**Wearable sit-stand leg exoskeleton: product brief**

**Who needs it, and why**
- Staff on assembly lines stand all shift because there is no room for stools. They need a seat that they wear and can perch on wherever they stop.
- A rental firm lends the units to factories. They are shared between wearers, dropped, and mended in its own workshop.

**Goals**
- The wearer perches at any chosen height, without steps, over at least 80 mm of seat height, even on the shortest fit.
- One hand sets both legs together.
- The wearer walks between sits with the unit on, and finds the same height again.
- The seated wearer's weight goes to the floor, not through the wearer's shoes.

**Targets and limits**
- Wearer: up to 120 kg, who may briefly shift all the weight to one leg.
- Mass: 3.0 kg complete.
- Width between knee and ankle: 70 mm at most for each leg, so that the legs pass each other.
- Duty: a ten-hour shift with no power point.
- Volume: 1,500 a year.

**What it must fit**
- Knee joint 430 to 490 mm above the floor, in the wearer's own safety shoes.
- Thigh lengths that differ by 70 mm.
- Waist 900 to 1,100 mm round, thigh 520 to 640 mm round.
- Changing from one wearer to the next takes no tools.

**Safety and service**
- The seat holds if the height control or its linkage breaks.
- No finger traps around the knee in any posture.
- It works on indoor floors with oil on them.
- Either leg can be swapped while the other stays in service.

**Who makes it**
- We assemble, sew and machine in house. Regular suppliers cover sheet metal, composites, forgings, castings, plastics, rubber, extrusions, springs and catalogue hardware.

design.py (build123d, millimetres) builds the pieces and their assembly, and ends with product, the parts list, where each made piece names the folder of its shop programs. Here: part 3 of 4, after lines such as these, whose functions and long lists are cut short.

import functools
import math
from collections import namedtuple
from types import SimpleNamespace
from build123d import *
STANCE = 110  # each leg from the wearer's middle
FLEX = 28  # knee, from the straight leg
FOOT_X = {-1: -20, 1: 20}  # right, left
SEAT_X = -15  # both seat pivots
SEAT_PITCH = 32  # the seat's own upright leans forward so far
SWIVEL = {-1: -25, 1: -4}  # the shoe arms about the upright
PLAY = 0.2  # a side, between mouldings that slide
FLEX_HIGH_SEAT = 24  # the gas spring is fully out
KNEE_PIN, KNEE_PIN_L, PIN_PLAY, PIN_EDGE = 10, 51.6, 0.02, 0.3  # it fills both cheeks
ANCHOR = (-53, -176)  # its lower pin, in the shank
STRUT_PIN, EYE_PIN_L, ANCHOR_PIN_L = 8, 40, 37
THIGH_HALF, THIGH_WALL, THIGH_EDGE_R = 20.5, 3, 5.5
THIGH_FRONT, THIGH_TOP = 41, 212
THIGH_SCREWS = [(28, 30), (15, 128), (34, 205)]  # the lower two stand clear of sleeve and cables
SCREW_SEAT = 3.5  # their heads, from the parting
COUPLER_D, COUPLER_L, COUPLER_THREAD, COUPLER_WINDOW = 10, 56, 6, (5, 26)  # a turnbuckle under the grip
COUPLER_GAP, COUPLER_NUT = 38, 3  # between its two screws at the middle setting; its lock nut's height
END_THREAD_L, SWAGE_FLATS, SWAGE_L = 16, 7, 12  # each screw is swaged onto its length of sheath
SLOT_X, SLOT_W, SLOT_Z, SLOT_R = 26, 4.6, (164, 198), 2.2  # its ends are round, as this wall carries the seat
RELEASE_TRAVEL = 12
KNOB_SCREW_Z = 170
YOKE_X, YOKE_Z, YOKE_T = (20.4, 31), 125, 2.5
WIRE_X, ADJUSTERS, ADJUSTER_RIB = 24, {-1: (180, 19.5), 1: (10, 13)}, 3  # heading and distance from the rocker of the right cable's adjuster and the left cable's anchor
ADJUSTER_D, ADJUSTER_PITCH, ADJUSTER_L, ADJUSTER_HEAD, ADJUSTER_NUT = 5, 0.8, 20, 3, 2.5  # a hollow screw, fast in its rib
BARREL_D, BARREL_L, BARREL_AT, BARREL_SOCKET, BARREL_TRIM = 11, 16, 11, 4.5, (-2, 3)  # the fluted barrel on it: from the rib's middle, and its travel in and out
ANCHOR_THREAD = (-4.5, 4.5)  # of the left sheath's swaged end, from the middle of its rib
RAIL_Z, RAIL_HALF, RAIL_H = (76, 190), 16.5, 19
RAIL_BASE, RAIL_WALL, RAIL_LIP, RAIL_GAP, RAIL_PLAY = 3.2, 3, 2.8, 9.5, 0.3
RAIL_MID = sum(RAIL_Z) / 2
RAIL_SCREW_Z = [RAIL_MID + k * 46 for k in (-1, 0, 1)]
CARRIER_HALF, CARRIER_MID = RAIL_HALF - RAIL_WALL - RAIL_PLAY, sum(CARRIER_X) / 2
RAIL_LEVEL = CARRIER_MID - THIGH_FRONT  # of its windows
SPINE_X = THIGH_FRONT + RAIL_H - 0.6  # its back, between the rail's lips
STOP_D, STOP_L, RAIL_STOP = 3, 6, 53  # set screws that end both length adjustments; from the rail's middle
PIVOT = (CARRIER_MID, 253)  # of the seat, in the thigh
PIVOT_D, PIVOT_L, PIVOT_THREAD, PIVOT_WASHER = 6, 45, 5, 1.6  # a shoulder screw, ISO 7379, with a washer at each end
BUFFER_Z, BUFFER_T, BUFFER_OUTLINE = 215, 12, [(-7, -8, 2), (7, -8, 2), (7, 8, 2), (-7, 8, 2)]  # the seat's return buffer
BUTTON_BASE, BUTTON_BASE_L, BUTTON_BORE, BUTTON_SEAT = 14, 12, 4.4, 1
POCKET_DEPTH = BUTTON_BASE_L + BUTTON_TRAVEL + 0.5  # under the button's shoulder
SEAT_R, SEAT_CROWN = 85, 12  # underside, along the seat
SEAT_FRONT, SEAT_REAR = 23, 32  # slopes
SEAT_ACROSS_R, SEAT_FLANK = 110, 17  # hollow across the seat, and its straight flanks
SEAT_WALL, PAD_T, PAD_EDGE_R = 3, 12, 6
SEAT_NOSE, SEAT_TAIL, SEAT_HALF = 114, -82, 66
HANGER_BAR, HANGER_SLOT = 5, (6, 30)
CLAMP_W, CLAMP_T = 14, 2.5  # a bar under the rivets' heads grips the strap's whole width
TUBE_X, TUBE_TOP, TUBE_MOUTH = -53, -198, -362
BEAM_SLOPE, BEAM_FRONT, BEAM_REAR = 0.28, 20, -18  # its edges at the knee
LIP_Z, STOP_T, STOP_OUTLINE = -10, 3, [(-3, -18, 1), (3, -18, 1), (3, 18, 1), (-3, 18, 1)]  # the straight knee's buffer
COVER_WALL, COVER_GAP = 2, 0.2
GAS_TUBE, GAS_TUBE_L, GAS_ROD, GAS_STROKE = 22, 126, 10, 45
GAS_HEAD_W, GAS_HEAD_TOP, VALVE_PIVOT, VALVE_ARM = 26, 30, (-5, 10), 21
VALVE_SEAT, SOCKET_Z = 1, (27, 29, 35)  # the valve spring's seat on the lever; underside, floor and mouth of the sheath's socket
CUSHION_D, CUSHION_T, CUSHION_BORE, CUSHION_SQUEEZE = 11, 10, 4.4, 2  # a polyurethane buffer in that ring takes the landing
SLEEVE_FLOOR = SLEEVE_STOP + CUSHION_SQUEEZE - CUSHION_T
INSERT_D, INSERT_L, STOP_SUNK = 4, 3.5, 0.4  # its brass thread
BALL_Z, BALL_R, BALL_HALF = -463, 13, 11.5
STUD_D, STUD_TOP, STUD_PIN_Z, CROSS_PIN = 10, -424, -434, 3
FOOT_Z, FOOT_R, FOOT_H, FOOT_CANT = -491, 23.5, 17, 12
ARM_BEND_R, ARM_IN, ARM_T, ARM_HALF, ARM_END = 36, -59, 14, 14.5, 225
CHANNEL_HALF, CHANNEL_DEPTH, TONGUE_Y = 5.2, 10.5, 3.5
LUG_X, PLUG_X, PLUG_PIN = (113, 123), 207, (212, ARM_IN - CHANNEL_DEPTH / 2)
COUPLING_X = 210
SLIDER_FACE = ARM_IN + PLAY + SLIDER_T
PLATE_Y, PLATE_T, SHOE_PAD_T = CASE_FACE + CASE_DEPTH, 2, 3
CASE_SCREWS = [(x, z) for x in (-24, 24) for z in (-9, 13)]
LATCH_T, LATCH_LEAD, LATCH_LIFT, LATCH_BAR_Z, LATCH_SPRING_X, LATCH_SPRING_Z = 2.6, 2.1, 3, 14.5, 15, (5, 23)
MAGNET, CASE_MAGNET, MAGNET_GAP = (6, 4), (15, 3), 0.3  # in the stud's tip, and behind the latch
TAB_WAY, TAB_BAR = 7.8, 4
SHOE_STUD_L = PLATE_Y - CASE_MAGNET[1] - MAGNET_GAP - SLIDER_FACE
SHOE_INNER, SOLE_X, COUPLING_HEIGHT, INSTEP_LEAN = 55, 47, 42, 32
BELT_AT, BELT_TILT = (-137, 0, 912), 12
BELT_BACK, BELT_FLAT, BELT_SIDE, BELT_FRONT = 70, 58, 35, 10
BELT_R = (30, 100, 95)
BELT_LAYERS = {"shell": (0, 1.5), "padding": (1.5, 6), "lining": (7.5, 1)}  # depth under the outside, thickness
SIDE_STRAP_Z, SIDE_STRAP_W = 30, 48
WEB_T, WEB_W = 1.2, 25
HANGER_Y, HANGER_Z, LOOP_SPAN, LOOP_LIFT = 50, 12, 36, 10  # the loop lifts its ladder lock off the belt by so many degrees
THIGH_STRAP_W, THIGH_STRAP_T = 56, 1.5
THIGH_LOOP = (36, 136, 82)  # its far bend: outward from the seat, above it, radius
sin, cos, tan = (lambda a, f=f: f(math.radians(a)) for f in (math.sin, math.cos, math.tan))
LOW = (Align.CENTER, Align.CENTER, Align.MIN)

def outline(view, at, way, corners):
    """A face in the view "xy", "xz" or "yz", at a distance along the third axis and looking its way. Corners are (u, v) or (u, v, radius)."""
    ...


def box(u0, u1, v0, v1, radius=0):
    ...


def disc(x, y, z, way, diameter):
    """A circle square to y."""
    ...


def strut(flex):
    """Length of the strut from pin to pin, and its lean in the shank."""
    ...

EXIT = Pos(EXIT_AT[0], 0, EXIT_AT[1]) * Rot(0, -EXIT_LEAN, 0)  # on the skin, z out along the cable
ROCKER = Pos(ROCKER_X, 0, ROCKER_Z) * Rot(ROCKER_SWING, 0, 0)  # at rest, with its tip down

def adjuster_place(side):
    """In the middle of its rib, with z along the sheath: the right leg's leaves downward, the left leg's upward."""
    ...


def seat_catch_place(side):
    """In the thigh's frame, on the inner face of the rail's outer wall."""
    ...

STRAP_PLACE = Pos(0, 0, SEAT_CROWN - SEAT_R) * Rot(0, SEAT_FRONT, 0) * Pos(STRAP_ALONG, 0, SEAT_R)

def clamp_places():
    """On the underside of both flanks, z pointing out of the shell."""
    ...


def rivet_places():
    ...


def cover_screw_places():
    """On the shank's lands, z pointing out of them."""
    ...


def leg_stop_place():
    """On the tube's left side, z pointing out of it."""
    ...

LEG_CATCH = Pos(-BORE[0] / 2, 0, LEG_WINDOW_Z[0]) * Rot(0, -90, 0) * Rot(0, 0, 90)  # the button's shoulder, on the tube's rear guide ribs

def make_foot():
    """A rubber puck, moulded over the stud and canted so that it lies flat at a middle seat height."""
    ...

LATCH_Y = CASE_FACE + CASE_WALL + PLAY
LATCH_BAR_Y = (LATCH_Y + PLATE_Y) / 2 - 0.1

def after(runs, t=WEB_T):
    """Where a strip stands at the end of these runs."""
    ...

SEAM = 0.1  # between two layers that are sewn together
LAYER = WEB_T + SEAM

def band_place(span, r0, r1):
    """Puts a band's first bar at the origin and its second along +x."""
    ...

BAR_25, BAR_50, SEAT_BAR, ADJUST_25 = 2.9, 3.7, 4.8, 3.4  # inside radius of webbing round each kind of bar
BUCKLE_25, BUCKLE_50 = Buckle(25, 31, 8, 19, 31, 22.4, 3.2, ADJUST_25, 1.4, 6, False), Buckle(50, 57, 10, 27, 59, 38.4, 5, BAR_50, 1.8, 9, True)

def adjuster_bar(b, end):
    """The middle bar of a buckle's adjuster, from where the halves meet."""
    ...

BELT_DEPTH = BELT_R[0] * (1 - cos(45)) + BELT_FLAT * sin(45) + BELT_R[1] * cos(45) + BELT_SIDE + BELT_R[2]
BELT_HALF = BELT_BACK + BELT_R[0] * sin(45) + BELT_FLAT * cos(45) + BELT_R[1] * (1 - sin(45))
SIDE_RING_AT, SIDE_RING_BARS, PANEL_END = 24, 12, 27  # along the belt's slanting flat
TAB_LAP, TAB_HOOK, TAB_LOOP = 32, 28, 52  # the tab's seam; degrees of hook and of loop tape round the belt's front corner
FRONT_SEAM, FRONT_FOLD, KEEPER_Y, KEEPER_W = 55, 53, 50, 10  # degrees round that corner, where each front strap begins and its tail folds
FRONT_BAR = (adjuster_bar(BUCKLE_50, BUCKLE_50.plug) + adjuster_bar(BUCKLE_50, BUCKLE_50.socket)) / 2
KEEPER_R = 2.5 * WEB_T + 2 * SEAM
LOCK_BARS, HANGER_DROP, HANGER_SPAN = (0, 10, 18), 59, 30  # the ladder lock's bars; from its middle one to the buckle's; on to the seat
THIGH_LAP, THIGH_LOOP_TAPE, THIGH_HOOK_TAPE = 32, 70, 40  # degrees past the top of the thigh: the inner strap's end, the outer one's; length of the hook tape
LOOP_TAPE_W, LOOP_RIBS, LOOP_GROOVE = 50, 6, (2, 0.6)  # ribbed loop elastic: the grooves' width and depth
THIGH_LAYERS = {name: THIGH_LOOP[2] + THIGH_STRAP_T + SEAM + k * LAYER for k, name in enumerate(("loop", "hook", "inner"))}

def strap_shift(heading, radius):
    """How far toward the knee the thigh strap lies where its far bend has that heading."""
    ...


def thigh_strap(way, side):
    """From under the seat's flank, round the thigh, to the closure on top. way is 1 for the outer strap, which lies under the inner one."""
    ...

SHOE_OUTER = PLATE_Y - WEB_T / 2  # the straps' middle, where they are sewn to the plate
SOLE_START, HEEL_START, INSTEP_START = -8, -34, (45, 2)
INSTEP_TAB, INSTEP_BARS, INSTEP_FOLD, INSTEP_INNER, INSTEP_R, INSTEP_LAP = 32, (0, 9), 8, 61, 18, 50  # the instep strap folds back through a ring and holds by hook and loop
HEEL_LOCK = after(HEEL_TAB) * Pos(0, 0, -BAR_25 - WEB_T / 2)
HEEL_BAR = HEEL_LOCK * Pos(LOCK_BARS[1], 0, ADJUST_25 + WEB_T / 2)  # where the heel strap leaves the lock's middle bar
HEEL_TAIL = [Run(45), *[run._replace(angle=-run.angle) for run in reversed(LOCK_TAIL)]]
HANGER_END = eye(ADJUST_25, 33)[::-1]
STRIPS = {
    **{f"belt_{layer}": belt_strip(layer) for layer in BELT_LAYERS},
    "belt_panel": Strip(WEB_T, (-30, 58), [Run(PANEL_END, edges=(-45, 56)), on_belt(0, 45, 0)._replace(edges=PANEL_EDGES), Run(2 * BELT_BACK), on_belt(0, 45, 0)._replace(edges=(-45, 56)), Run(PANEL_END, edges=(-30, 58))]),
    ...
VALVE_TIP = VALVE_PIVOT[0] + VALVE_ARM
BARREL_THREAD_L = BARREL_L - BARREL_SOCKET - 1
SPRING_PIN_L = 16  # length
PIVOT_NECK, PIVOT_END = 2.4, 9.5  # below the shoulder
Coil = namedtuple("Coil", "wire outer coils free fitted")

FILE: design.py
SPRINGS = {
    "catch_spring": Coil(0.5, 4, 20, 24.5, POCKET_DEPTH + BUTTON_SEAT),
    "release_spring": Coil(0.5, 5.5, 11, 27, THIGH_TOP - THIGH_WALL - SLOT_Z[1] + RELEASE_TRAVEL),
    "valve_spring": Coil(0.5, 4.6, 12, 21.5, SOCKET_Z[0] - VALVE_PIVOT[1] - VALVE_SEAT),  # shuts the valve and draws the wire back
    "adjuster_spring": Coil(0.6, 7, 4, 14, BARREL_AT - ADJUSTER_RIB / 2 - ADJUSTER_NUT - 0.02),  # its friction keeps the barrel's setting
    "latch_spring": Coil(0.3, 4.6, 12, 24, LATCH_SPRING_Z[1] - LATCH_SPRING_Z[0]),
    "arm_spring": Coil(0.6, 9, 25, 105, PLUG_X - LUG_X[1])}


def coil_part(coil):
    with BuildPart() as spring:
        Cylinder(coil.outer / 2, coil.fitted, align=LOW)
        Hole(coil.outer / 2 - coil.wire)
    return spring.part


def make_catch_spring():
    return coil_part(SPRINGS["catch_spring"])


def make_release_spring():
    return coil_part(SPRINGS["release_spring"])


def make_valve_spring():
    return coil_part(SPRINGS["valve_spring"])


def make_adjuster_spring():
    return coil_part(SPRINGS["adjuster_spring"])


def make_latch_spring():
    return coil_part(SPRINGS["latch_spring"])


def make_arm_spring():
    return coil_part(SPRINGS["arm_spring"])


def adjuster_room(b, end):
    """The webbing's way: up behind a round middle bar, down before it, and out under the end bar, which pinches it."""
    x = adjuster_bar(b, end)
    start, pinch = x - b.wrap - WEB_T - 0.3, LAYER - b.wrap
    with BuildPart() as room:
        extrude(outline("xz", 0, 1, [(start, -b.height), (end + 1, -b.height), (end + 1, pinch), (end - b.bar, pinch), (end - b.bar, b.height), (start, b.height)]), (b.strap + 1) / 2, both=True)
        extrude(disc(x, 0, 0, 1, 2 * (b.wrap - SEAM)), b.strap, both=True, mode=Mode.SUBTRACT)
    return room.part


def make_buckle_socket(b):
    """Side-release buckle: its halves meet at x = 0, the plug is at +x, and z = 0 is its middle."""
    deep, slot = b.deep, 3.5
    with BuildPart() as socket:
        with BuildSketch():
            with Locations((-b.socket / 2, 0)):
                RectangleRounded(b.socket, b.width, 0.1 * b.width)
            with Locations(*[(-b.mouth - 0.45 * (deep - b.mouth), s * b.width * 0.62) for s in (-1, 1)]):
                Ellipse(0.42 * (deep - b.mouth), 0.27 * b.width, mode=Mode.SUBTRACT)
        extrude(amount=b.height / 2, both=True)
        extrude(outline("xz", -b.width, 1, [(0, -b.height / 2), (0, b.height / 2), (-deep * 0.7, b.height / 2), (-b.socket, 0.22 * b.height), (-b.socket, -0.22 * b.height), (-deep * 0.7, -b.height / 2)]), 2 * b.width, mode=Mode.INTERSECT)
        with Locations((-deep / 2, 0, 0)):
            Box(deep, 0.84 * b.width, b.height - 2 * b.wall, mode=Mode.SUBTRACT)
        with Locations((-b.mouth - 0.43 * (deep - b.mouth), 0, 0)):
            Box(0.86 * (deep - b.mouth), b.width + 1, b.height - 2 * b.wall, mode=Mode.SUBTRACT)
        if b.dual:
            add(Rot(0, 0, 180) * adjuster_room(b, b.socket), mode=Mode.SUBTRACT)
        else:
            with Locations((b.bar + slot / 2 - b.socket, 0)):
                Box(slot, b.strap + 1, 3 * b.height, mode=Mode.SUBTRACT)
    return socket.part


def make_buckle_plug(b):
    tip, base = b.deep - 1, b.plug
    arm, thick, high = 0.42 * b.width - 0.2, 0.09 * b.width, b.height / 2 - b.wall - 0.2
    with BuildPart() as plug:
        for s in (-1, 1):  # prongs, each with a shoulder behind the socket's mouth
            corners = [(1, arm - thick), (1, arm), (-b.mouth - 0.2, arm), (-b.mouth - 0.2, b.width / 2), (-0.5 * (b.mouth + tip), 0.47 * b.width), (-tip, 0.24 * b.width), (-tip, 0.17 * b.width), (-0.5 * (b.mouth + tip), arm - thick)]
            extrude(outline("xy", -high, 1, [(x, s * y) for x, y in corners]), 2 * high)
        with Locations((1 - tip * 0.42, 0)):
            Box(tip * 0.84, 0.12 * b.width, 2 * high)
        extrude(outline("xz", -b.width / 2, 1, [(0.1, -b.height / 2), (0.1, b.height / 2), (0.2 * base, b.height / 2), (base, 0.2 * b.height), (base, -0.2 * b.height), (0.2 * base, -b.height / 2)]), b.width)
        add(adjuster_room(b, base), mode=Mode.SUBTRACT)
    return plug.part


def make_strap_ring(strap, bars):
    """A plastic frame for webbing: its bars cross x at the places given."""
    w, h = (1.7, 2) if strap == WEB_W else (2, 2.9)  # half a bar
    with BuildPart() as ring:
        extrude(outline("xy", -h, 1, box(bars[0] - w, bars[-1] + w, -strap / 2 - 4, strap / 2 + 4, 3)), 2 * h)
        for a, b in zip(bars, bars[1:]):
            extrude(outline("xy", -h, 1, box(a + w, b - w, -strap / 2 - 0.7, strap / 2 + 0.7, 0.6)), 2 * h, mode=Mode.SUBTRACT)
        fillet(ring.edges().group_by(Axis.Z)[0] + ring.edges().group_by(Axis.Z)[-1], 0.5)
        for x in bars[1:-1]:  # a ladder lock's middle bar is round
            extrude(disc(x, 0, 0, 1, 2 * (ADJUST_25 - SEAM)), strap / 2 + 1, both=True)
    return ring.part


# ---- Where the links stand ----

def toward(origin, x_dir, z_dir, side=-1):
    """A place on the right side, or its counterpart on the left."""
    flip = lambda v: (v[0], -side * v[1], v[2])
    return Plane(flip(origin), x_dir=flip(x_dir), z_dir=flip(z_dir)).location


def facing(way):
    """Turns a part's z toward +y or -y."""
    return Rot(-90 * way, 0, 0)


def point(place, *xyz):
    return [round(v, 3) for v in (place * Pos(*xyz)).position]


def direction(place, *xyz):
    return [round(v, 6) for v in (place * Pos(*xyz)).position - place.position]


BELT = Pos(*BELT_AT) * Rot(0, -BELT_TILT, 0)
STRUT_L, STRUT_LEAN = strut(FLEX)
GAS_IN = strut(FLEX_HIGH_SEAT)[0] - STRUT_L + CUSHION_SQUEEZE  # how far the rod is pushed in; the wearer stands, so the tube only touches the buffer
FLEX_LOW_SEAT = next(k / 10 for k in range(900, 0, -1) if strut(FLEX_HIGH_SEAT)[0] - strut(k / 10)[0] <= GAS_STROKE)


def shank_lean(side, flex):
    """How far the shank leans forward with the seat under the wearer."""
    reach = (Rot(0, -flex, 0) * Pos(PIVOT[0], 0, PIVOT[1])).position - Vector(TUBE_X, 0, FOOT_Z)
    return math.degrees(math.asin((SEAT_X - FOOT_X[side]) / reach.length) - math.atan2(reach.X, reach.Z))


def stand(side):
    """The frames of one leg, with its foot on the floor."""
    leg = SimpleNamespace(side=side, name="right" if side < 0 else "left", index=(side + 1) // 2, lean=shank_lean(side, FLEX))
    height = -(Rot(0, leg.lean, 0) * make_foot()).bounding_box().min.Z
    leg.shank = Pos(FOOT_X[side], side * STANCE, height) * Rot(0, leg.lean, 0) * Pos(-TUBE_X, 0, -FOOT_Z)
    leg.tube = leg.shank * Pos(TUBE_X, 0, 0)
    leg.thigh = leg.shank * Rot(0, -FLEX, 0)
    leg.seat = Pos((leg.thigh * Pos(PIVOT[0], 0, PIVOT[1])).position) * Rot(0, SEAT_PITCH, 0)
    leg.rod = leg.shank * Pos(ANCHOR[0], 0, ANCHOR[1]) * Rot(0, STRUT_LEAN, 0)
    leg.sleeve = leg.rod * Pos(0, 0, STRUT_L)
    ball = (leg.tube * Pos(0, 0, BALL_Z)).position
    rise = math.degrees(math.asin((COUPLING_HEIGHT - ball.Z) / COUPLING_X))
    leg.arm = Pos(ball) * Rot(0, 0, SWIVEL[side]) * Rot(0, -rise, 0)
    leg.turned = Rot(90 + 90 * side, 0, 0)  # parts that are drawn for the right side and turned over for the left
    leg.slider = leg.arm * leg.turned
    leg.shoe = leg.arm * Pos(COUPLING_X, 0, 0) * Rot(0, rise, 0)
    leg.coupling = leg.shoe * Rot(0, 0, 90 + 90 * side)
    # The hanger lies on the belt's back and slants out to the bar at the seat's tail
    x = SEAT_TAIL + HANGER_BAR / 2
    leg.bar = leg.seat * Pos(x, 0, SEAT_CROWN - SEAT_R + (SEAT_R + SEAT_WALL / 2) / cos(SEAT_REAR) + x * tan(SEAT_REAR))
    top, end = Vector(-BAR_25 - 2 * LAYER, side * HANGER_Y, HANGER_Z), (BELT.inverse() * leg.bar).position
    down = Vector(0, end.Y - top.Y, end.Z - top.Z)
    leg.tab = BELT * Plane(top, x_dir=down, z_dir=(-1, 0, 0)).location
    leg.loop = leg.tab * Rot(0, -LOOP_LIFT, 0)
    reach = ((leg.loop * Pos(LOOP_SPAN, 0, 0)).inverse() * leg.bar).position
    leg.hanger = leg.loop * Pos(LOOP_SPAN, 0, 0) * Rot(0, -math.degrees(math.atan2(reach.Z, reach.X)), 0)
    leg.strap = leg.seat * STRAP_PLACE
    leg.catch = leg.thigh * seat_catch_place(side)
    leg.button = leg.tube * LEG_CATCH
    return leg


SOCKET_BAR = BUCKLE_25.socket - BUCKLE_25.bar / 2
BUCKLE_AT = LOCK_BARS[1] + HANGER_DROP + adjuster_bar(BUCKLE_25, BUCKLE_25.plug)  # down the hanger
OVER = Rot(180, 0, 0)
FRONT_BUCKLE = BELT * toward((BELT_DEPTH + BAR_50 + LAYER, adjuster_bar(BUCKLE_50, BUCKLE_50.socket) - FRONT_BAR, SIDE_STRAP_Z), (0, 1, 0), (1, 0, 0))
GRIP = Pos(-85, 0, 736) * facing(1)  # the left leg's cable crosses here, behind the seats
SPRING_Y = -11.9  # of the release slider's spring
ON_RIB = Pos(0, 0, ADJUSTER_RIB / 2 + 0.02) * Rot(0, 0, 90)  # a cable fitting's nut
BARREL = adjuster_place(-1) * Pos(0, 0, BARREL_AT)
BARREL_SPRING = adjuster_place(-1) * ON_RIB * Pos(0, 0, ADJUSTER_NUT)


def belt_layer(layer):
    depth, t = BELT_LAYERS[layer]
    return BELT * toward((BELT_DEPTH - depth - t / 2, BELT_R[2] + BELT_FRONT - BELT_HALF, 0), (0, -1, 0), (-1, 0, 0))


def over_shell(layer):
    """The middle of a layer of webbing, outside the belt's shell."""
    return SEAM + layer * LAYER + WEB_T / 2


def belt_flat(side):
    """At the rear end of the belt's slanting flat: x forward, z outward."""
    return BELT * toward((BELT_R[0] * (1 - cos(45)), -BELT_BACK - BELT_R[0] * sin(45), SIDE_STRAP_Z), (1, -1, 0), (-1, -1, 0), side)


def belt_ring(side):
    return belt_flat(side) * Pos(SIDE_RING_AT, 0, BAR_50 + 2 * LAYER)


def belt_corner(side, angle, layer, back):
    """So far round the belt's front corner from its side, and then straight back: x forward, z outward."""
    r = BELT_R[2] + over_shell(layer)
    at = (BELT_DEPTH - BELT_R[2] + r * sin(angle), BELT_R[2] - BELT_HALF - r * cos(angle), SIDE_STRAP_Z)
    return BELT * toward(at, (cos(angle), sin(angle), 0), (sin(angle), -cos(angle), 0), side) * Pos(-back, 0, 0)


def thigh_strap_place(leg, way):
    y, z = thigh_strap(way, leg.side)[1]
    return leg.strap * toward((0, -y, z), (0, -cos(SEAT_FLANK), sin(SEAT_FLANK)), (0, sin(SEAT_FLANK), cos(SEAT_FLANK)), leg.side * way)


def loop_tape_place(leg):
    """On the outer strap, where it leaves the seat's edge."""
    return thigh_strap_place(leg, 1) * after(thigh_strap(1, leg.side)[0].runs[:2], THIGH_STRAP_T) * Pos(0, 0, -(THIGH_STRAP_T + WEB_T) / 2 - SEAM)


def on_thigh(leg, past_top, radius, way):
    """On the thigh strap, so far past its top toward the side given by way, and heading on: z toward the thigh."""
    r, middle = radius + WEB_T / 2, leg.strap * Pos(strap_shift(200, THIGH_LOOP[2]), leg.side * THIGH_LOOP[0], THIGH_LOOP[1])
    return middle * toward((0, -r * sin(past_top), r * cos(past_top)), (0, -cos(past_top), -sin(past_top)), (0, sin(past_top), -cos(past_top)), way)


def on_plate(leg, y, thickness):
    """A flat piece on the shoe's outer side, from y inward."""
    return leg.shoe * Pos(0, y + thickness if leg.side < 0 else -y, 0) * Rot(90, 0, 0)


def shoe_strap_place(leg, x, z, heading):
    return leg.shoe * toward((x, SHOE_OUTER, z), heading, (0, 1, 0), leg.side)


def instep_place(leg):
    """Where the instep tab begins: x along it, z away from the shoe."""
    return shoe_strap_place(leg, *INSTEP_START, (sin(INSTEP_LEAN), 0, cos(INSTEP_LEAN))) * OVER


def instep_strap_place(leg):
    """Where the instep strap begins, on the shoe's inner side: x along it, z toward the shoe."""
    return instep_place(leg) * Pos(INSTEP_TAB + INSTEP_BARS[1] + INSTEP_FOLD - INSTEP_INNER, 0, SHOE_OUTER - SHOE_INNER - 2 * LAYER)


def heel_place(leg):
    return shoe_strap_place(leg, HEEL_START, 0, (-1, 0, 0))


def cover_screw_seats(leg):
    return [leg.shank * place * Pos(0, 0, COVER_WALL + 0.07) for place in cover_screw_places()]


if __name__ == "__main__":
    legs = right, left = stand(-1), stand(1)
    made = {name[5:]: functools.cache(build) for name, build in list(globals().items()) if name.startswith("make_") and build.__module__ == __name__}
    part = lambda name, *sizes: made[name](*sizes)
    UP_X = Rot(0, 90, 0)
    assembly = Compound(children=[
        belt_layer("shell") * part("belt_shell"),  # Belt shell-1
        belt_layer("padding") * part("belt_padding"),  # Belt padding-1
        belt_layer("lining") * part("belt_lining"),  # Belt lining-1
        belt_flat(-1) * Pos(PANEL_END, -SIDE_STRAP_Z, over_shell(0)) * Rot(0, 180, 0) * part("belt_panel"),  # Belt panel-1
        *[BELT * toward((-over_shell(1), 2 - BELT_BACK, SIDE_STRAP_Z), (0, -1, 0), (-1, 0, 0), s) * part("belt_loop") for s in (-1, 1)],  # Belt loop
        *[belt_ring(s) * part("strap_ring", SIDE_STRAP_W, (0, SIDE_RING_BARS)) for s in (-1, 1)],  # Belt ring
        *[belt_corner(s, 0, 0, 3) * Rot(0, 0, 180) * part("side_strap") for s in (-1, 1)],  # Side strap

        *[belt_corner(s, 0, 2, TAB_LAP) * part("belt_tab") for s in (-1, 1)],  # Belt tab
        *[belt_corner(s, 0, 1, 2) * part("tape", "belt_hook") for s in (-1, 1)],  # Belt hook tape
        *[belt_corner(s, 0, 0, 2) * part("tape", "belt_loop") for s in (-1, 1)],  # Belt loop tape
        *[belt_corner(s, FRONT_SEAM, 0, 2) * part("belt_strap") for s in (-1, 1)],  # Belt strap
        *[BELT * Plane((BELT_DEPTH + KEEPER_R, s * KEEPER_Y, SIDE_STRAP_Z - SIDE_STRAP_W / 2), x_dir=(0, 0, 1), z_dir=(1, 0, 0)).location * band_place(SIDE_STRAP_W, KEEPER_R, KEEPER_R) * part("belt_keeper") for s in (-1, 1)],  # Belt keeper
        FRONT_BUCKLE * part("buckle_socket", BUCKLE_50),  # Belt buckle socket-1
        FRONT_BUCKLE * part("buckle_plug", BUCKLE_50),  # Belt buckle plug-1
        *[leg.loop * OVER * band_place(LOOP_SPAN, BAR_25, BAR_25) * part("hanger_loop") for leg in legs],  # Hanger loop
        *[leg.tab * Rot(0, 0, 180) * Pos(SOCKET_BAR, 0, 0) * part("buckle_socket", BUCKLE_25) for leg in legs],  # Vest socket
        *[place * part("strap_ring", WEB_W, LOCK_BARS) for leg in legs for place in (leg.hanger, heel_place(leg) * HEEL_LOCK)],  # Ladder lock
        *[leg.hanger * Pos(LOCK_BARS[1] + HANGER_DROP, 0, -ADJUST_25 - WEB_T / 2) * Rot(0, 0, 180) * after(HANGER_END).inverse() * part("hanger_webbing") for leg in legs],  # Hanger webbing
        *[leg.hanger * Pos(BUCKLE_AT, 0, 0) * Rot(0, 0, 180) * part("buckle_plug", BUCKLE_25) for leg in legs],  # Hanger buckle plug
        *[leg.hanger * Pos(BUCKLE_AT, 0, 0) * Rot(0, 0, 180) * part("buckle_socket", BUCKLE_25) for leg in legs],  # Hanger buckle socket
        *[leg.hanger * Pos(BUCKLE_AT + SOCKET_BAR, 0, 0) * band_place(HANGER_SPAN, BAR_25, SEAT_BAR) * part("hanger_strap") for leg in legs],  # Hanger strap
        GRIP * part("cable_coupler"),  # Cable coupler-1
        GRIP * OVER * Pos(0, 0, COUPLER_GAP / 2) * part("coupler_end"),  # Coupler end right-1
        GRIP * Pos(0, 0, COUPLER_GAP / 2) * part("coupler_end"),  # Coupler end left-1
        GRIP * OVER * Pos(0, 0, COUPLER_L / 2) * part("coupler_nut"),  # Coupler nut-1
        GRIP * part("loop_grip"),  # Loop grip-1
        *[leg.seat * part("seat_shell") for leg in legs],  # Seat shell
        *[leg.seat * part("seat_pad") for leg in legs],  # Seat pad
        thigh_strap_place(right, 1) * part("thigh_strap_outer_right"),  # Thigh strap outer right-1
        thigh_strap_place(left, 1) * part("thigh_strap_outer_left"),  # Thigh strap outer left-1
        thigh_strap_place(right, -1) * part("thigh_strap_inner_right"),  # Thigh strap inner right-1
        thigh_strap_place(left, -1) * part("thigh_strap_inner_left"),  # Thigh strap inner left-1
        *[on_thigh(leg, 20, THIGH_LAYERS["inner"] + THIGH_STRAP_T + SEAM, leg.side) * part("thigh_tab") for leg in legs],  # Thigh tab
        *[on_thigh(leg, THIGH_LAP - THIGH_HOOK_TAPE, THIGH_LAYERS["hook"], leg.side) * part("tape", "thigh_hook") for leg in legs],  # Thigh hook tape
        loop_tape_place(right) * part("thigh_loop_tape", -1),  # Thigh loop tape-1
        loop_tape_place(left) * part("thigh_loop_tape", 1),  # Thigh loop tape left-1
        *[leg.seat * place * Pos(0, 0, THIGH_STRAP_T) * part("strap_clamp") for leg in legs for place in clamp_places()],  # Strap clamp
        *[leg.seat * place * Pos(0, 0, THIGH_STRAP_T + CLAMP_T) * part("rivet") for leg in legs for place in rivet_places()],  # Strap rivet
        *[leg.seat * facing(leg.side) * Pos(0, 0, -PIVOT_L / 2) * part("pivot_screw") for leg in legs],  # Seat screw
        *[leg.seat * facing(s) * Pos(0, 0, PIVOT_L / 2 - PIVOT_WASHER - 0.04) * part("pivot_washer") for leg in legs for s in (leg.side, -leg.side)],  # Seat washer
        *[leg.seat * facing(-leg.side) * Pos(0, 0, PIVOT_L / 2) * part("nut", PIVOT_THREAD, 8, 4.7, 1.5) for leg in legs],  # Seat nut
        right.thigh * part("seat_carrier"),  # Seat carrier-1
        left.thigh * part("seat_carrier_left"),  # Seat carrier left-1
        *[leg.thigh * Pos(SPINE_X, 0, BUFFER_Z) * UP_X * part("seat_buffer") for leg in legs],  # Seat buffer
        *[place * part("catch_button") for leg in legs for place in (leg.catch, leg.button)],  # Catch button
        *[place * Pos(0, 0, -POCKET_DEPTH) * part("catch_spring") for leg in legs for place in (leg.catch, leg.button)],  # Catch spring
        *[leg.thigh * Pos(THIGH_FRONT, 0, RAIL_MID) * UP_X * part("seat_rail") for leg in legs],  # Seat rail
        *[leg.thigh * Pos(THIGH_FRONT + RAIL_BASE - 0.06, 0, z) * UP_X * part("countersunk_screw", 4, 12) for leg in legs for z in RAIL_SCREW_Z],  # Rail screw
        *[leg.thigh * Pos(THIGH_FRONT - THIGH_WALL - 3.2, 0, z) * UP_X * Rot(0, 0, 90) * part("nut", 4, 7, 3.2) for leg in legs for z in RAIL_SCREW_Z],  # Rail nut
        *[place * part("stop_screw") for leg in legs for place in (leg.thigh * Pos(CARRIER_MID, RAIL_HALF, RAIL_MID + RAIL_STOP) * facing(1), leg.shank * leg_stop_place() * Pos(0, 0, -STOP_SUNK))],  # Stop screw
        *[leg.shank * leg_stop_place() * part("insert") for leg in legs],  # Stop insert
        right.thigh * part("thigh_shell_release"),  # Thigh shell release-1
        left.thigh * part("thigh_shell_right"),  # Thigh shell right-1
        *[leg.thigh * part("thigh_shell_left") for leg in legs],  # Thigh shell left
        *[leg.thigh * Pos(x, -SCREW_SEAT, z) * facing(-1) * part("tapping_screw", 2.9, 16) for leg in legs for x, z in THIGH_SCREWS],  # Shell screw
        right.thigh * part("release_knob"),  # Release knob-1
        right.thigh * part("release_yoke"),  # Release yoke-1
        right.thigh * Pos(SLOT_X, THIGH_WALL - THIGH_HALF + PLAY + YOKE_T, KNOB_SCREW_Z) * facing(1) * part("tapping_screw", 2.2, 13),  # Knob screw-1
        right.thigh * Pos(SLOT_X, SPRING_Y, SLOT_Z[1] - RELEASE_TRAVEL) * part("release_spring"),  # Release spring-1
        right.thigh * ROCKER * part("release_rocker"),  # Release rocker-1
        right.thigh * adjuster_place(-1) * part("cable_adjuster"),  # Cable adjuster-1
        right.thigh * BARREL * part("adjuster_barrel"),  # Adjuster barrel-1
        right.thigh * BARREL_SPRING * part("adjuster_spring"),  # Adjuster spring-1
        right.thigh * adjuster_place(1) * part("cable_anchor"),  # Cable anchor-1
        *[right.thigh * place * ON_RIB * part("nut", ADJUSTER_D, 8, ADJUSTER_NUT) for place in (adjuster_place(-1), adjuster_place(1), adjuster_place(1) * OVER)],  # Adjuster nut
        *[leg.thigh * EXIT * part("grommet") for leg in legs],  # Cable grommet
        *[leg.thigh * facing(s) * Pos(0, 0, THIGH_HALF) * part("knee_bush") for leg in legs for s in (-1, 1)],  # Knee bush
        *[leg.shank * facing(leg.side) * Pos(0, 0, -KNEE_PIN_L / 2) * part("knee_pin") for leg in legs],  # Knee pin
        *[leg.sleeve * facing(1) * Pos(0, 0, -EYE_PIN_L / 2) * part("dowel", STRUT_PIN, EYE_PIN_L) for leg in legs],  # Eye pin
        *[leg.rod * facing(leg.side) * Pos(0, 0, -ANCHOR_PIN_L / 2) * part("anchor_pin") for leg in legs],  # Anchor pin
        *[leg.sleeve * part("strut_sleeve") for leg in legs],  # Strut sleeve
        *[leg.sleeve * Pos(0, 0, -SLEEVE_FLOOR) * OVER * part("strut_buffer") for leg in legs],  # Strut buffer
        *[leg.sleeve * Pos(0, 0, -SLEEVE_FLOOR - CUSHION_T - GAS_TUBE_L) * part("gas_spring_tube") for leg in legs],  # Gas spring tube
        *[leg.rod * part("gas_spring_rod") for leg in legs],  # Gas spring rod
        *[leg.rod * Pos(VALVE_PIVOT[0], 0, VALVE_PIVOT[1]) * part("gas_spring_lever") for leg in legs],  # Gas spring lever
        *[leg.rod * Pos(VALVE_TIP, 0, VALVE_PIVOT[1] + VALVE_SEAT) * part("valve_spring") for leg in legs],  # Valve spring
        *[leg.shank * part("shank") for leg in legs],  # Shank
        *[leg.shank * part("shank_cover") for leg in legs],  # Shank cover
        *[seat * part("tapping_screw", 2.2, 9.5) for leg in legs for seat in cover_screw_seats(leg)],  # Cover screw
        *[leg.shank * Pos(BEAM_FRONT + 0.3, 0, LIP_Z - 0.06) * part("stop_buffer") for leg in legs],  # Stop buffer
        *[leg.tube * part("inner_leg") for leg in legs],  # Inner leg
        *[leg.tube * Pos(0, 0, FOOT_Z) * part("foot_stud") for leg in legs],  # Foot stud
        *[leg.tube * Pos(0, 0, FOOT_Z) * part("foot") for leg in legs],  # Foot
        *[place * Pos(0, 0, SPRING_PIN_L / 2) * part("spring_pin_pin") for leg in legs for place in (leg.tube * Pos(0, 0, STUD_PIN_Z) * facing(1), leg.slider * Pos(*PLUG_PIN))],  # Spring pin
        *[leg.tube * Pos(0, 0, BALL_Z) * part("swivel_ball") for leg in legs],  # Swivel ball
        right.arm * part("shoe_arm_right"),  # Shoe arm right-1
        left.arm * part("shoe_arm_left"),  # Shoe arm left-1
        *[leg.arm * part("ball_retainer") for leg in legs],  # Ball retainer
        *[leg.slider * part("arm_slider") for leg in legs],  # Arm slider
        *[leg.slider * part("arm_plug") for leg in legs],  # Arm plug
        *[leg.slider * Pos(LUG_X[1], ARM_IN - CHANNEL_DEPTH / 2, 0) * UP_X * part("arm_spring") for leg in legs],  # Arm spring
        *[leg.slider * Pos(COUPLING_X, SLIDER_FACE, 0) * facing(1) * part("shoe_stud") for leg in legs],  # Shoe stud
        *[leg.slider * Pos(COUPLING_X, ARM_IN + PLAY + 0.12, 0) * facing(-1) * part("countersunk_screw", 4, 10) for leg in legs],  # Stud screw
        *[leg.slider * Pos(COUPLING_X, SLIDER_FACE + SHOE_STUD_L, 0) * facing(-1) * part("magnet", *MAGNET) for leg in legs],  # Magnet
        *[leg.coupling * Pos(0, PLATE_Y, 0) * facing(-1) * part("magnet", *CASE_MAGNET) for leg in legs],  # Case magnet
        *[leg.coupling * part("coupling_case") for leg in legs],  # Coupling case
        *[leg.coupling * part("coupling_latch") for leg in legs],  # Coupling latch
        *[leg.coupling * Pos(s * LATCH_SPRING_X, LATCH_Y + 4.2, LATCH_SPRING_Z[0]) * part("latch_spring") for leg in legs for s in (-1, 1)],  # Latch spring
        *[leg.coupling * toward((0, LATCH_BAR_Y - TAB_BAR / 2 - 0.7, LATCH_BAR_Z + STRIPS["pull_tab"].runs[0].length), (0, 0, -1), (0, 1, 0)) * part("pull_tab") for leg in legs],  # Pull tab
        *[on_plate(leg, PLATE_Y, PLATE_T) * part("shoe_plate") for leg in legs],  # Shoe plate
        *[on_plate(leg, PLATE_Y + PLATE_T, SHOE_PAD_T) * part("shoe_pad") for leg in legs],  # Shoe pad
        *[leg.coupling * Pos(x, PLATE_Y + PLATE_T, z) * facing(1) * part("tapping_screw", 2.2, 9.5) for leg in legs for x, z in CASE_SCREWS],  # Case screw
        *[shoe_strap_place(leg, SOLE_X, SOLE_START, (0, 0, -1)) * part("sole_strap") for leg in legs],  # Sole strap
        *[heel_place(leg) * part("heel_tab") for leg in legs],  # Heel tab
        *[heel_place(leg) * HEEL_BAR * after(HEEL_TAIL).inverse() * part("heel_strap") for leg in legs],  # Heel strap
        *[instep_place(leg) * part("instep_tab") for leg in legs],  # Instep tab
        *[instep_place(leg) * Pos(INSTEP_TAB, 0, BAR_25 + WEB_T / 2) * part("strap_ring", WEB_W, INSTEP_BARS) for leg in legs],  # Instep ring
        *[instep_strap_place(leg) * part("instep_strap") for leg in legs],  # Instep strap
        *[instep_strap_place(leg) * after(STRIPS["instep_strap"].runs) * Rot(0, 0, 180) * Pos(0, 0, -LAYER) * part("tape", "instep_hook") for leg in legs],  # Instep hook tape
        *[instep_strap_place(leg) * Pos(2 * INSTEP_INNER / 3, 0, -LAYER) * part("tape", "instep_loop") for leg in legs],  # Instep loop tape
    ])

    # ---- The product ----
    NYLON, CLOTH = ("PA6-GF30", "#2b2c2e plastic"), ("fabric", "#1e1f22 fabric")
    ORANGE, ORANGE_CLOTH, STAINLESS = ("acetal (POM)", "#f59a1b plastic"), ("fabric", "#f0751e fabric"), ("stainless steel 303", "stainless steel")
    own = {
        **dict.fromkeys(["Thigh shell release", "Thigh shell right", "Thigh shell left", "Seat shell", "Strap clamp", "Strut sleeve", "Shank", "Shank cover", "Inner leg", "Shoe arm right", "Shoe arm left", "Coupling case", "Ball retainer", "Arm plug"], NYLON),
        **dict.fromkeys(["Belt shell", "Belt lining", "Belt panel", "Belt loop", "Side strap", "Belt strap", "Belt keeper", "Hanger loop", "Hanger webbing", "Hanger strap",
                         *[f"Thigh strap {where} {leg.name}" for where in ("outer", "inner") for leg in legs], "Sole strap", "Heel tab", "Heel strap", "Instep strap", "Instep tab"], CLOTH),
        **dict.fromkeys(["Seat carrier", "Seat carrier left"], ("aluminium 7075-T6", "#2b2c2e paint")),
        **dict.fromkeys(["Belt padding", "Seat buffer", "Shoe pad"], ("foam", "#232428 foam")),
        **dict.fromkeys(["Release yoke", "Release rocker", "Swivel ball", "Coupling latch"], ("acetal (POM)", "#2b2c2e plastic")),
        **dict.fromkeys(["Catch spring", "Release spring", "Valve spring", "Adjuster spring", "Latch spring", "Arm spring"], ("stainless steel 304", "stainless steel")),
        "Seat pad": ("foam", CLOTH[1]), "Arm slider": ("acetal (POM)", "#5c6068 plastic"), "Release knob": ORANGE, "Catch button": (NYLON[0], ORANGE[1]), "Thigh tab": ORANGE_CLOTH, "Pull tab": ORANGE_CLOTH, "Belt tab": ("fabric", "#a9adbd fabric"),
        "Seat rail": ("aluminium 7075-T6", "black"), "Foot stud": ("aluminium 6061-T6", "aluminium"), "Shoe stud": STAINLESS, **dict.fromkeys(["Knee pin", "Anchor pin"], ("stainless steel 420", "stainless steel")),
        "Foot": ("rubber NBR", "black rubber"), "Stop buffer": ("rubber NR", "black rubber"), "Strut buffer": ("TPU", "black rubber"), "Shoe plate": ("PET", "#2b2c2e plastic")}
    pieces = {name: {"folder": name.lower().replace(" ", "_"), "material": material, "finish": finish} for name, (material, finish) in own.items()}
    pieces["Shoe stud"]["threads"] = [{"male": False, "d": 4, "pitch": 0.7, "from": [0, 0, 0], "to": [0, 0, SHOE_STUD_L - MAGNET[1]]}]
    pieces["Seat rail"]["threads"] = [{"male": False, "d": STOP_D, "pitch": 0.5, "from": [-RAIL_STOP, RAIL_HALF, RAIL_LEVEL], "to": [-RAIL_STOP, RAIL_HALF - RAIL_WALL, RAIL_LEVEL]}]
    GAS = "rigid-locking gas spring 10/22, stroke 45, Bowden release head, valve opens at 1 mm, 150 N, locks 6500 N"
    acetal = lambda name, grams: {"bought": name, "material": "pom", "finish": "black plastic", "grams": grams}
    tape = lambda kind, width, grams: {"bought": f"sew-on {kind} tape, {width} mm wide, cut from the roll", "material": "nylon fabric", "finish": CLOTH[1], "grams": grams}
    thread = lambda male, d, pitch, start, end: {"male": male, "d": d, "pitch": pitch, "from": [0, 0, start], "to": [0, 0, end]}
    fitting = lambda name, material, grams, *threads: {"bought": name, "material": material, "finish": "nickel" if material == "brass" else "black", "grams": grams, "threads": list(threads)}
    pieces |= {
        "Gas spring tube": {"bought": GAS, "material": "steel, painted", "finish": "black", "grams": 140},
        "Gas spring rod": {"bought": GAS, "material": "steel rod, zinc die-cast head", "finish": "zinc steel", "grams": 105},
        "Gas spring lever": {"bought": GAS, "material": "zinc steel", "finish": "zinc steel", "grams": 5},
        "Knee bush": {"bought": "flanged plain bush 10 x 12 x 7, flange 18, plastic", "material": "filled pa6 with solid lubricant", "finish": "dark grey plastic", "grams": 0.56},
        "Eye pin": {"bought": "hardened dowel pin 8 m6 x 40, steel, ISO 8734", "material": "hardened steel, 60 HRC", "finish": "ground steel", "grams": 15.78},
        "Cable grommet": {"bought": "bulkhead grommet swaged on a 5 mm Bowden sheath, 7 mm hole, 3 mm wall, holds 500 N", "material": "aluminium", "finish": "black", "grams": 0.8},
        "Spring pin": {"bought": "slotted spring pin ISO 13337 3 x 16, light duty, 3.5 kN", "material": "spring steel", "finish": "oiled spring steel", "grams": 0.298},
        "Shell screw": {"bought": "TAPPING 2.9x16", "finish": "blackened steel"}, "Knob screw": {"bought": "TAPPING 2.2x13"},
        "Cover screw": {"bought": "TAPPING 2.2x9.5", "finish": "blackened steel"}, "Case screw": {"bought": "TAPPING 2.2x9.5"},
        # These three screws come with a locking patch on the thread
        "Rail screw": {"bought": "ISO10642 M4x12"}, "Stud screw": {"bought": "ISO10642 M4x10"}, "Stop screw": {"bought": "ISO4026 M3x6", "finish": "blackened steel"},
        "Rail nut": {"bought": "ISO4032 M4"}, "Stop insert": {"bought": "INSERT M3x3.5"},
        "Seat screw": {"bought": "shoulder screw 6 x 45, M5, ISO 7379, 12.9", "material": "alloy steel 12.9", "finish": "ground steel", "grams": 13.7,
                       "threads": [{"male": True, "d": PIVOT_THREAD, "pitch": 0.8, "from": [0, 0, -PIVOT_NECK], "to": [0, 0, -PIVOT_END]}]},
        "Seat washer": {"bought": "ISO7089 M6"}, "Seat nut": {"bought": "ISO7040 M5"},  # the nut is tight on the shoulder, which leaves the seat free
        "Cable adjuster": fitting("hollow Bowden adjusting screw M5 x 20, hexagon head", "brass", 4, thread(True, ADJUSTER_D, ADJUSTER_PITCH, -ADJUSTER_RIB / 2, ADJUSTER_L - ADJUSTER_RIB / 2)),
        "Adjuster barrel": fitting("fluted Bowden adjusting barrel M5 for 5 mm sheath", "aluminium", 3, thread(False, ADJUSTER_D, ADJUSTER_PITCH, 0, BARREL_THREAD_L)),
        "Cable anchor": fitting("threaded end M5, swaged on a 5 mm Bowden sheath, holds 500 N", "brass", 3.6, thread(True, ADJUSTER_D, ADJUSTER_PITCH, *ANCHOR_THREAD[::-1])),
        "Adjuster nut": {"bought": "ISO4035 M5"},
        "Cable coupler": fitting("Bowden turnbuckle barrel 10 x 56 with window, M6 right-hand and left-hand", "aluminium", 6.6,
                                 *[thread(False, COUPLER_THREAD, 1, k * COUPLER_L / 2, k * COUPLER_WINDOW[1] / 2) for k in (-1, 1)]),
        **{f"Coupler end {leg.name}": fitting(f"threaded end M6 {leg.name}-hand, swaged on a 5 mm Bowden sheath, holds 500 N", "brass", 5.7, thread(True, COUPLER_THREAD, 1, END_THREAD_L, 0)) for leg in legs},
        "Coupler nut": fitting("knurled lock nut M6, 10 x 3", "aluminium", 0.4, thread(False, COUPLER_THREAD, 1, 0, COUPLER_NUT)),
        "Loop grip": {"bought": "foam grip 22 x 100 for a 10 mm bar", "material": "foam", "finish": "#232428 foam", "grams": 4},
        "Belt hook tape": tape("hook", 50, 0.8), "Belt loop tape": tape("loop", 50, 1.4), "Thigh hook tape": tape("hook", 38, 0.7),
        **dict.fromkeys(["Thigh loop tape", "Thigh loop tape left"], tape("ribbed elastic loop", LOOP_TAPE_W, 5.3)),
        "Instep hook tape": tape("hook", 25, 0.3), "Instep loop tape": tape("loop", 25, 0.8),
        "Strap rivet": {"bought": "RIVET 4x7", "finish": "blackened steel"}, "Magnet": {"bought": "MAGNET 6x4"}, "Case magnet": {"bought": "MAGNET 15x3"},
        "Hanger buckle socket": acetal("hanger buckle for 25 mm webbing, side release, acetal, black", 3.2), "Hanger buckle plug": acetal("hanger buckle for 25 mm webbing, side release, acetal, black", 2.8),
        "Belt buckle socket": acetal("waist buckle for 50 mm webbing, side release, dual adjust, acetal, black", 12.2), "Belt buckle plug": acetal("waist buckle for 50 mm webbing, side release, dual adjust, acetal, black", 10.8),
        "Vest socket": acetal("buckle socket for 25 mm webbing, acetal, black", 3.2),
        "Ladder lock": acetal("ladder lock for 25 mm webbing, acetal, black", 2), "Instep ring": acetal("rectangular ring for 25 mm webbing, acetal, black", 1.3),
        "Belt ring": acetal("rectangular ring for 50 mm webbing, acetal, black", 5)}

    buckle = ["Belt buckle socket-1", "Belt buckle plug-1"]
    belt = ["Belt shell-1", "Belt padding-1", "Belt lining-1", "Belt panel-1", *buckle]
    handle = ["Cable coupler-1", "Coupler end right-1", "Coupler end left-1", "Coupler nut-1", "Loop grip-1"]
    bodies = {"right harness": [], "belt": belt}
    # Buckles and tapes open, and the webbing slides through its adjusters: girth 830 to 1220, hangers 20 shorter to 45 longer. They are listed as set for one wearer
    joins = [["Belt padding-1", "Belt shell-1", "glue"], ["Belt lining-1", "Belt padding-1", "glue"], ["Belt panel-1", "Belt shell-1", "sew"], ["Loop grip-1", "Cable coupler-1", "press"]]
    joints, stops, loops, couples, springs, bends, cables, order, carries = ([] for _ in range(9))
    put = lambda copies, way=None, travel=0, **more: {"put": [copies] if isinstance(copies, str) else copies, **({"from": way, "travel": travel} if way else {}), **more}
    sewn = lambda copies: put(copies, in_place="threaded")
    order += [put("Belt shell-1"), sewn("Belt padding-1"), sewn("Belt lining-1"), sewn("Belt panel-1"), put(buckle, direction(BELT, 1, 0, 0), 30)]
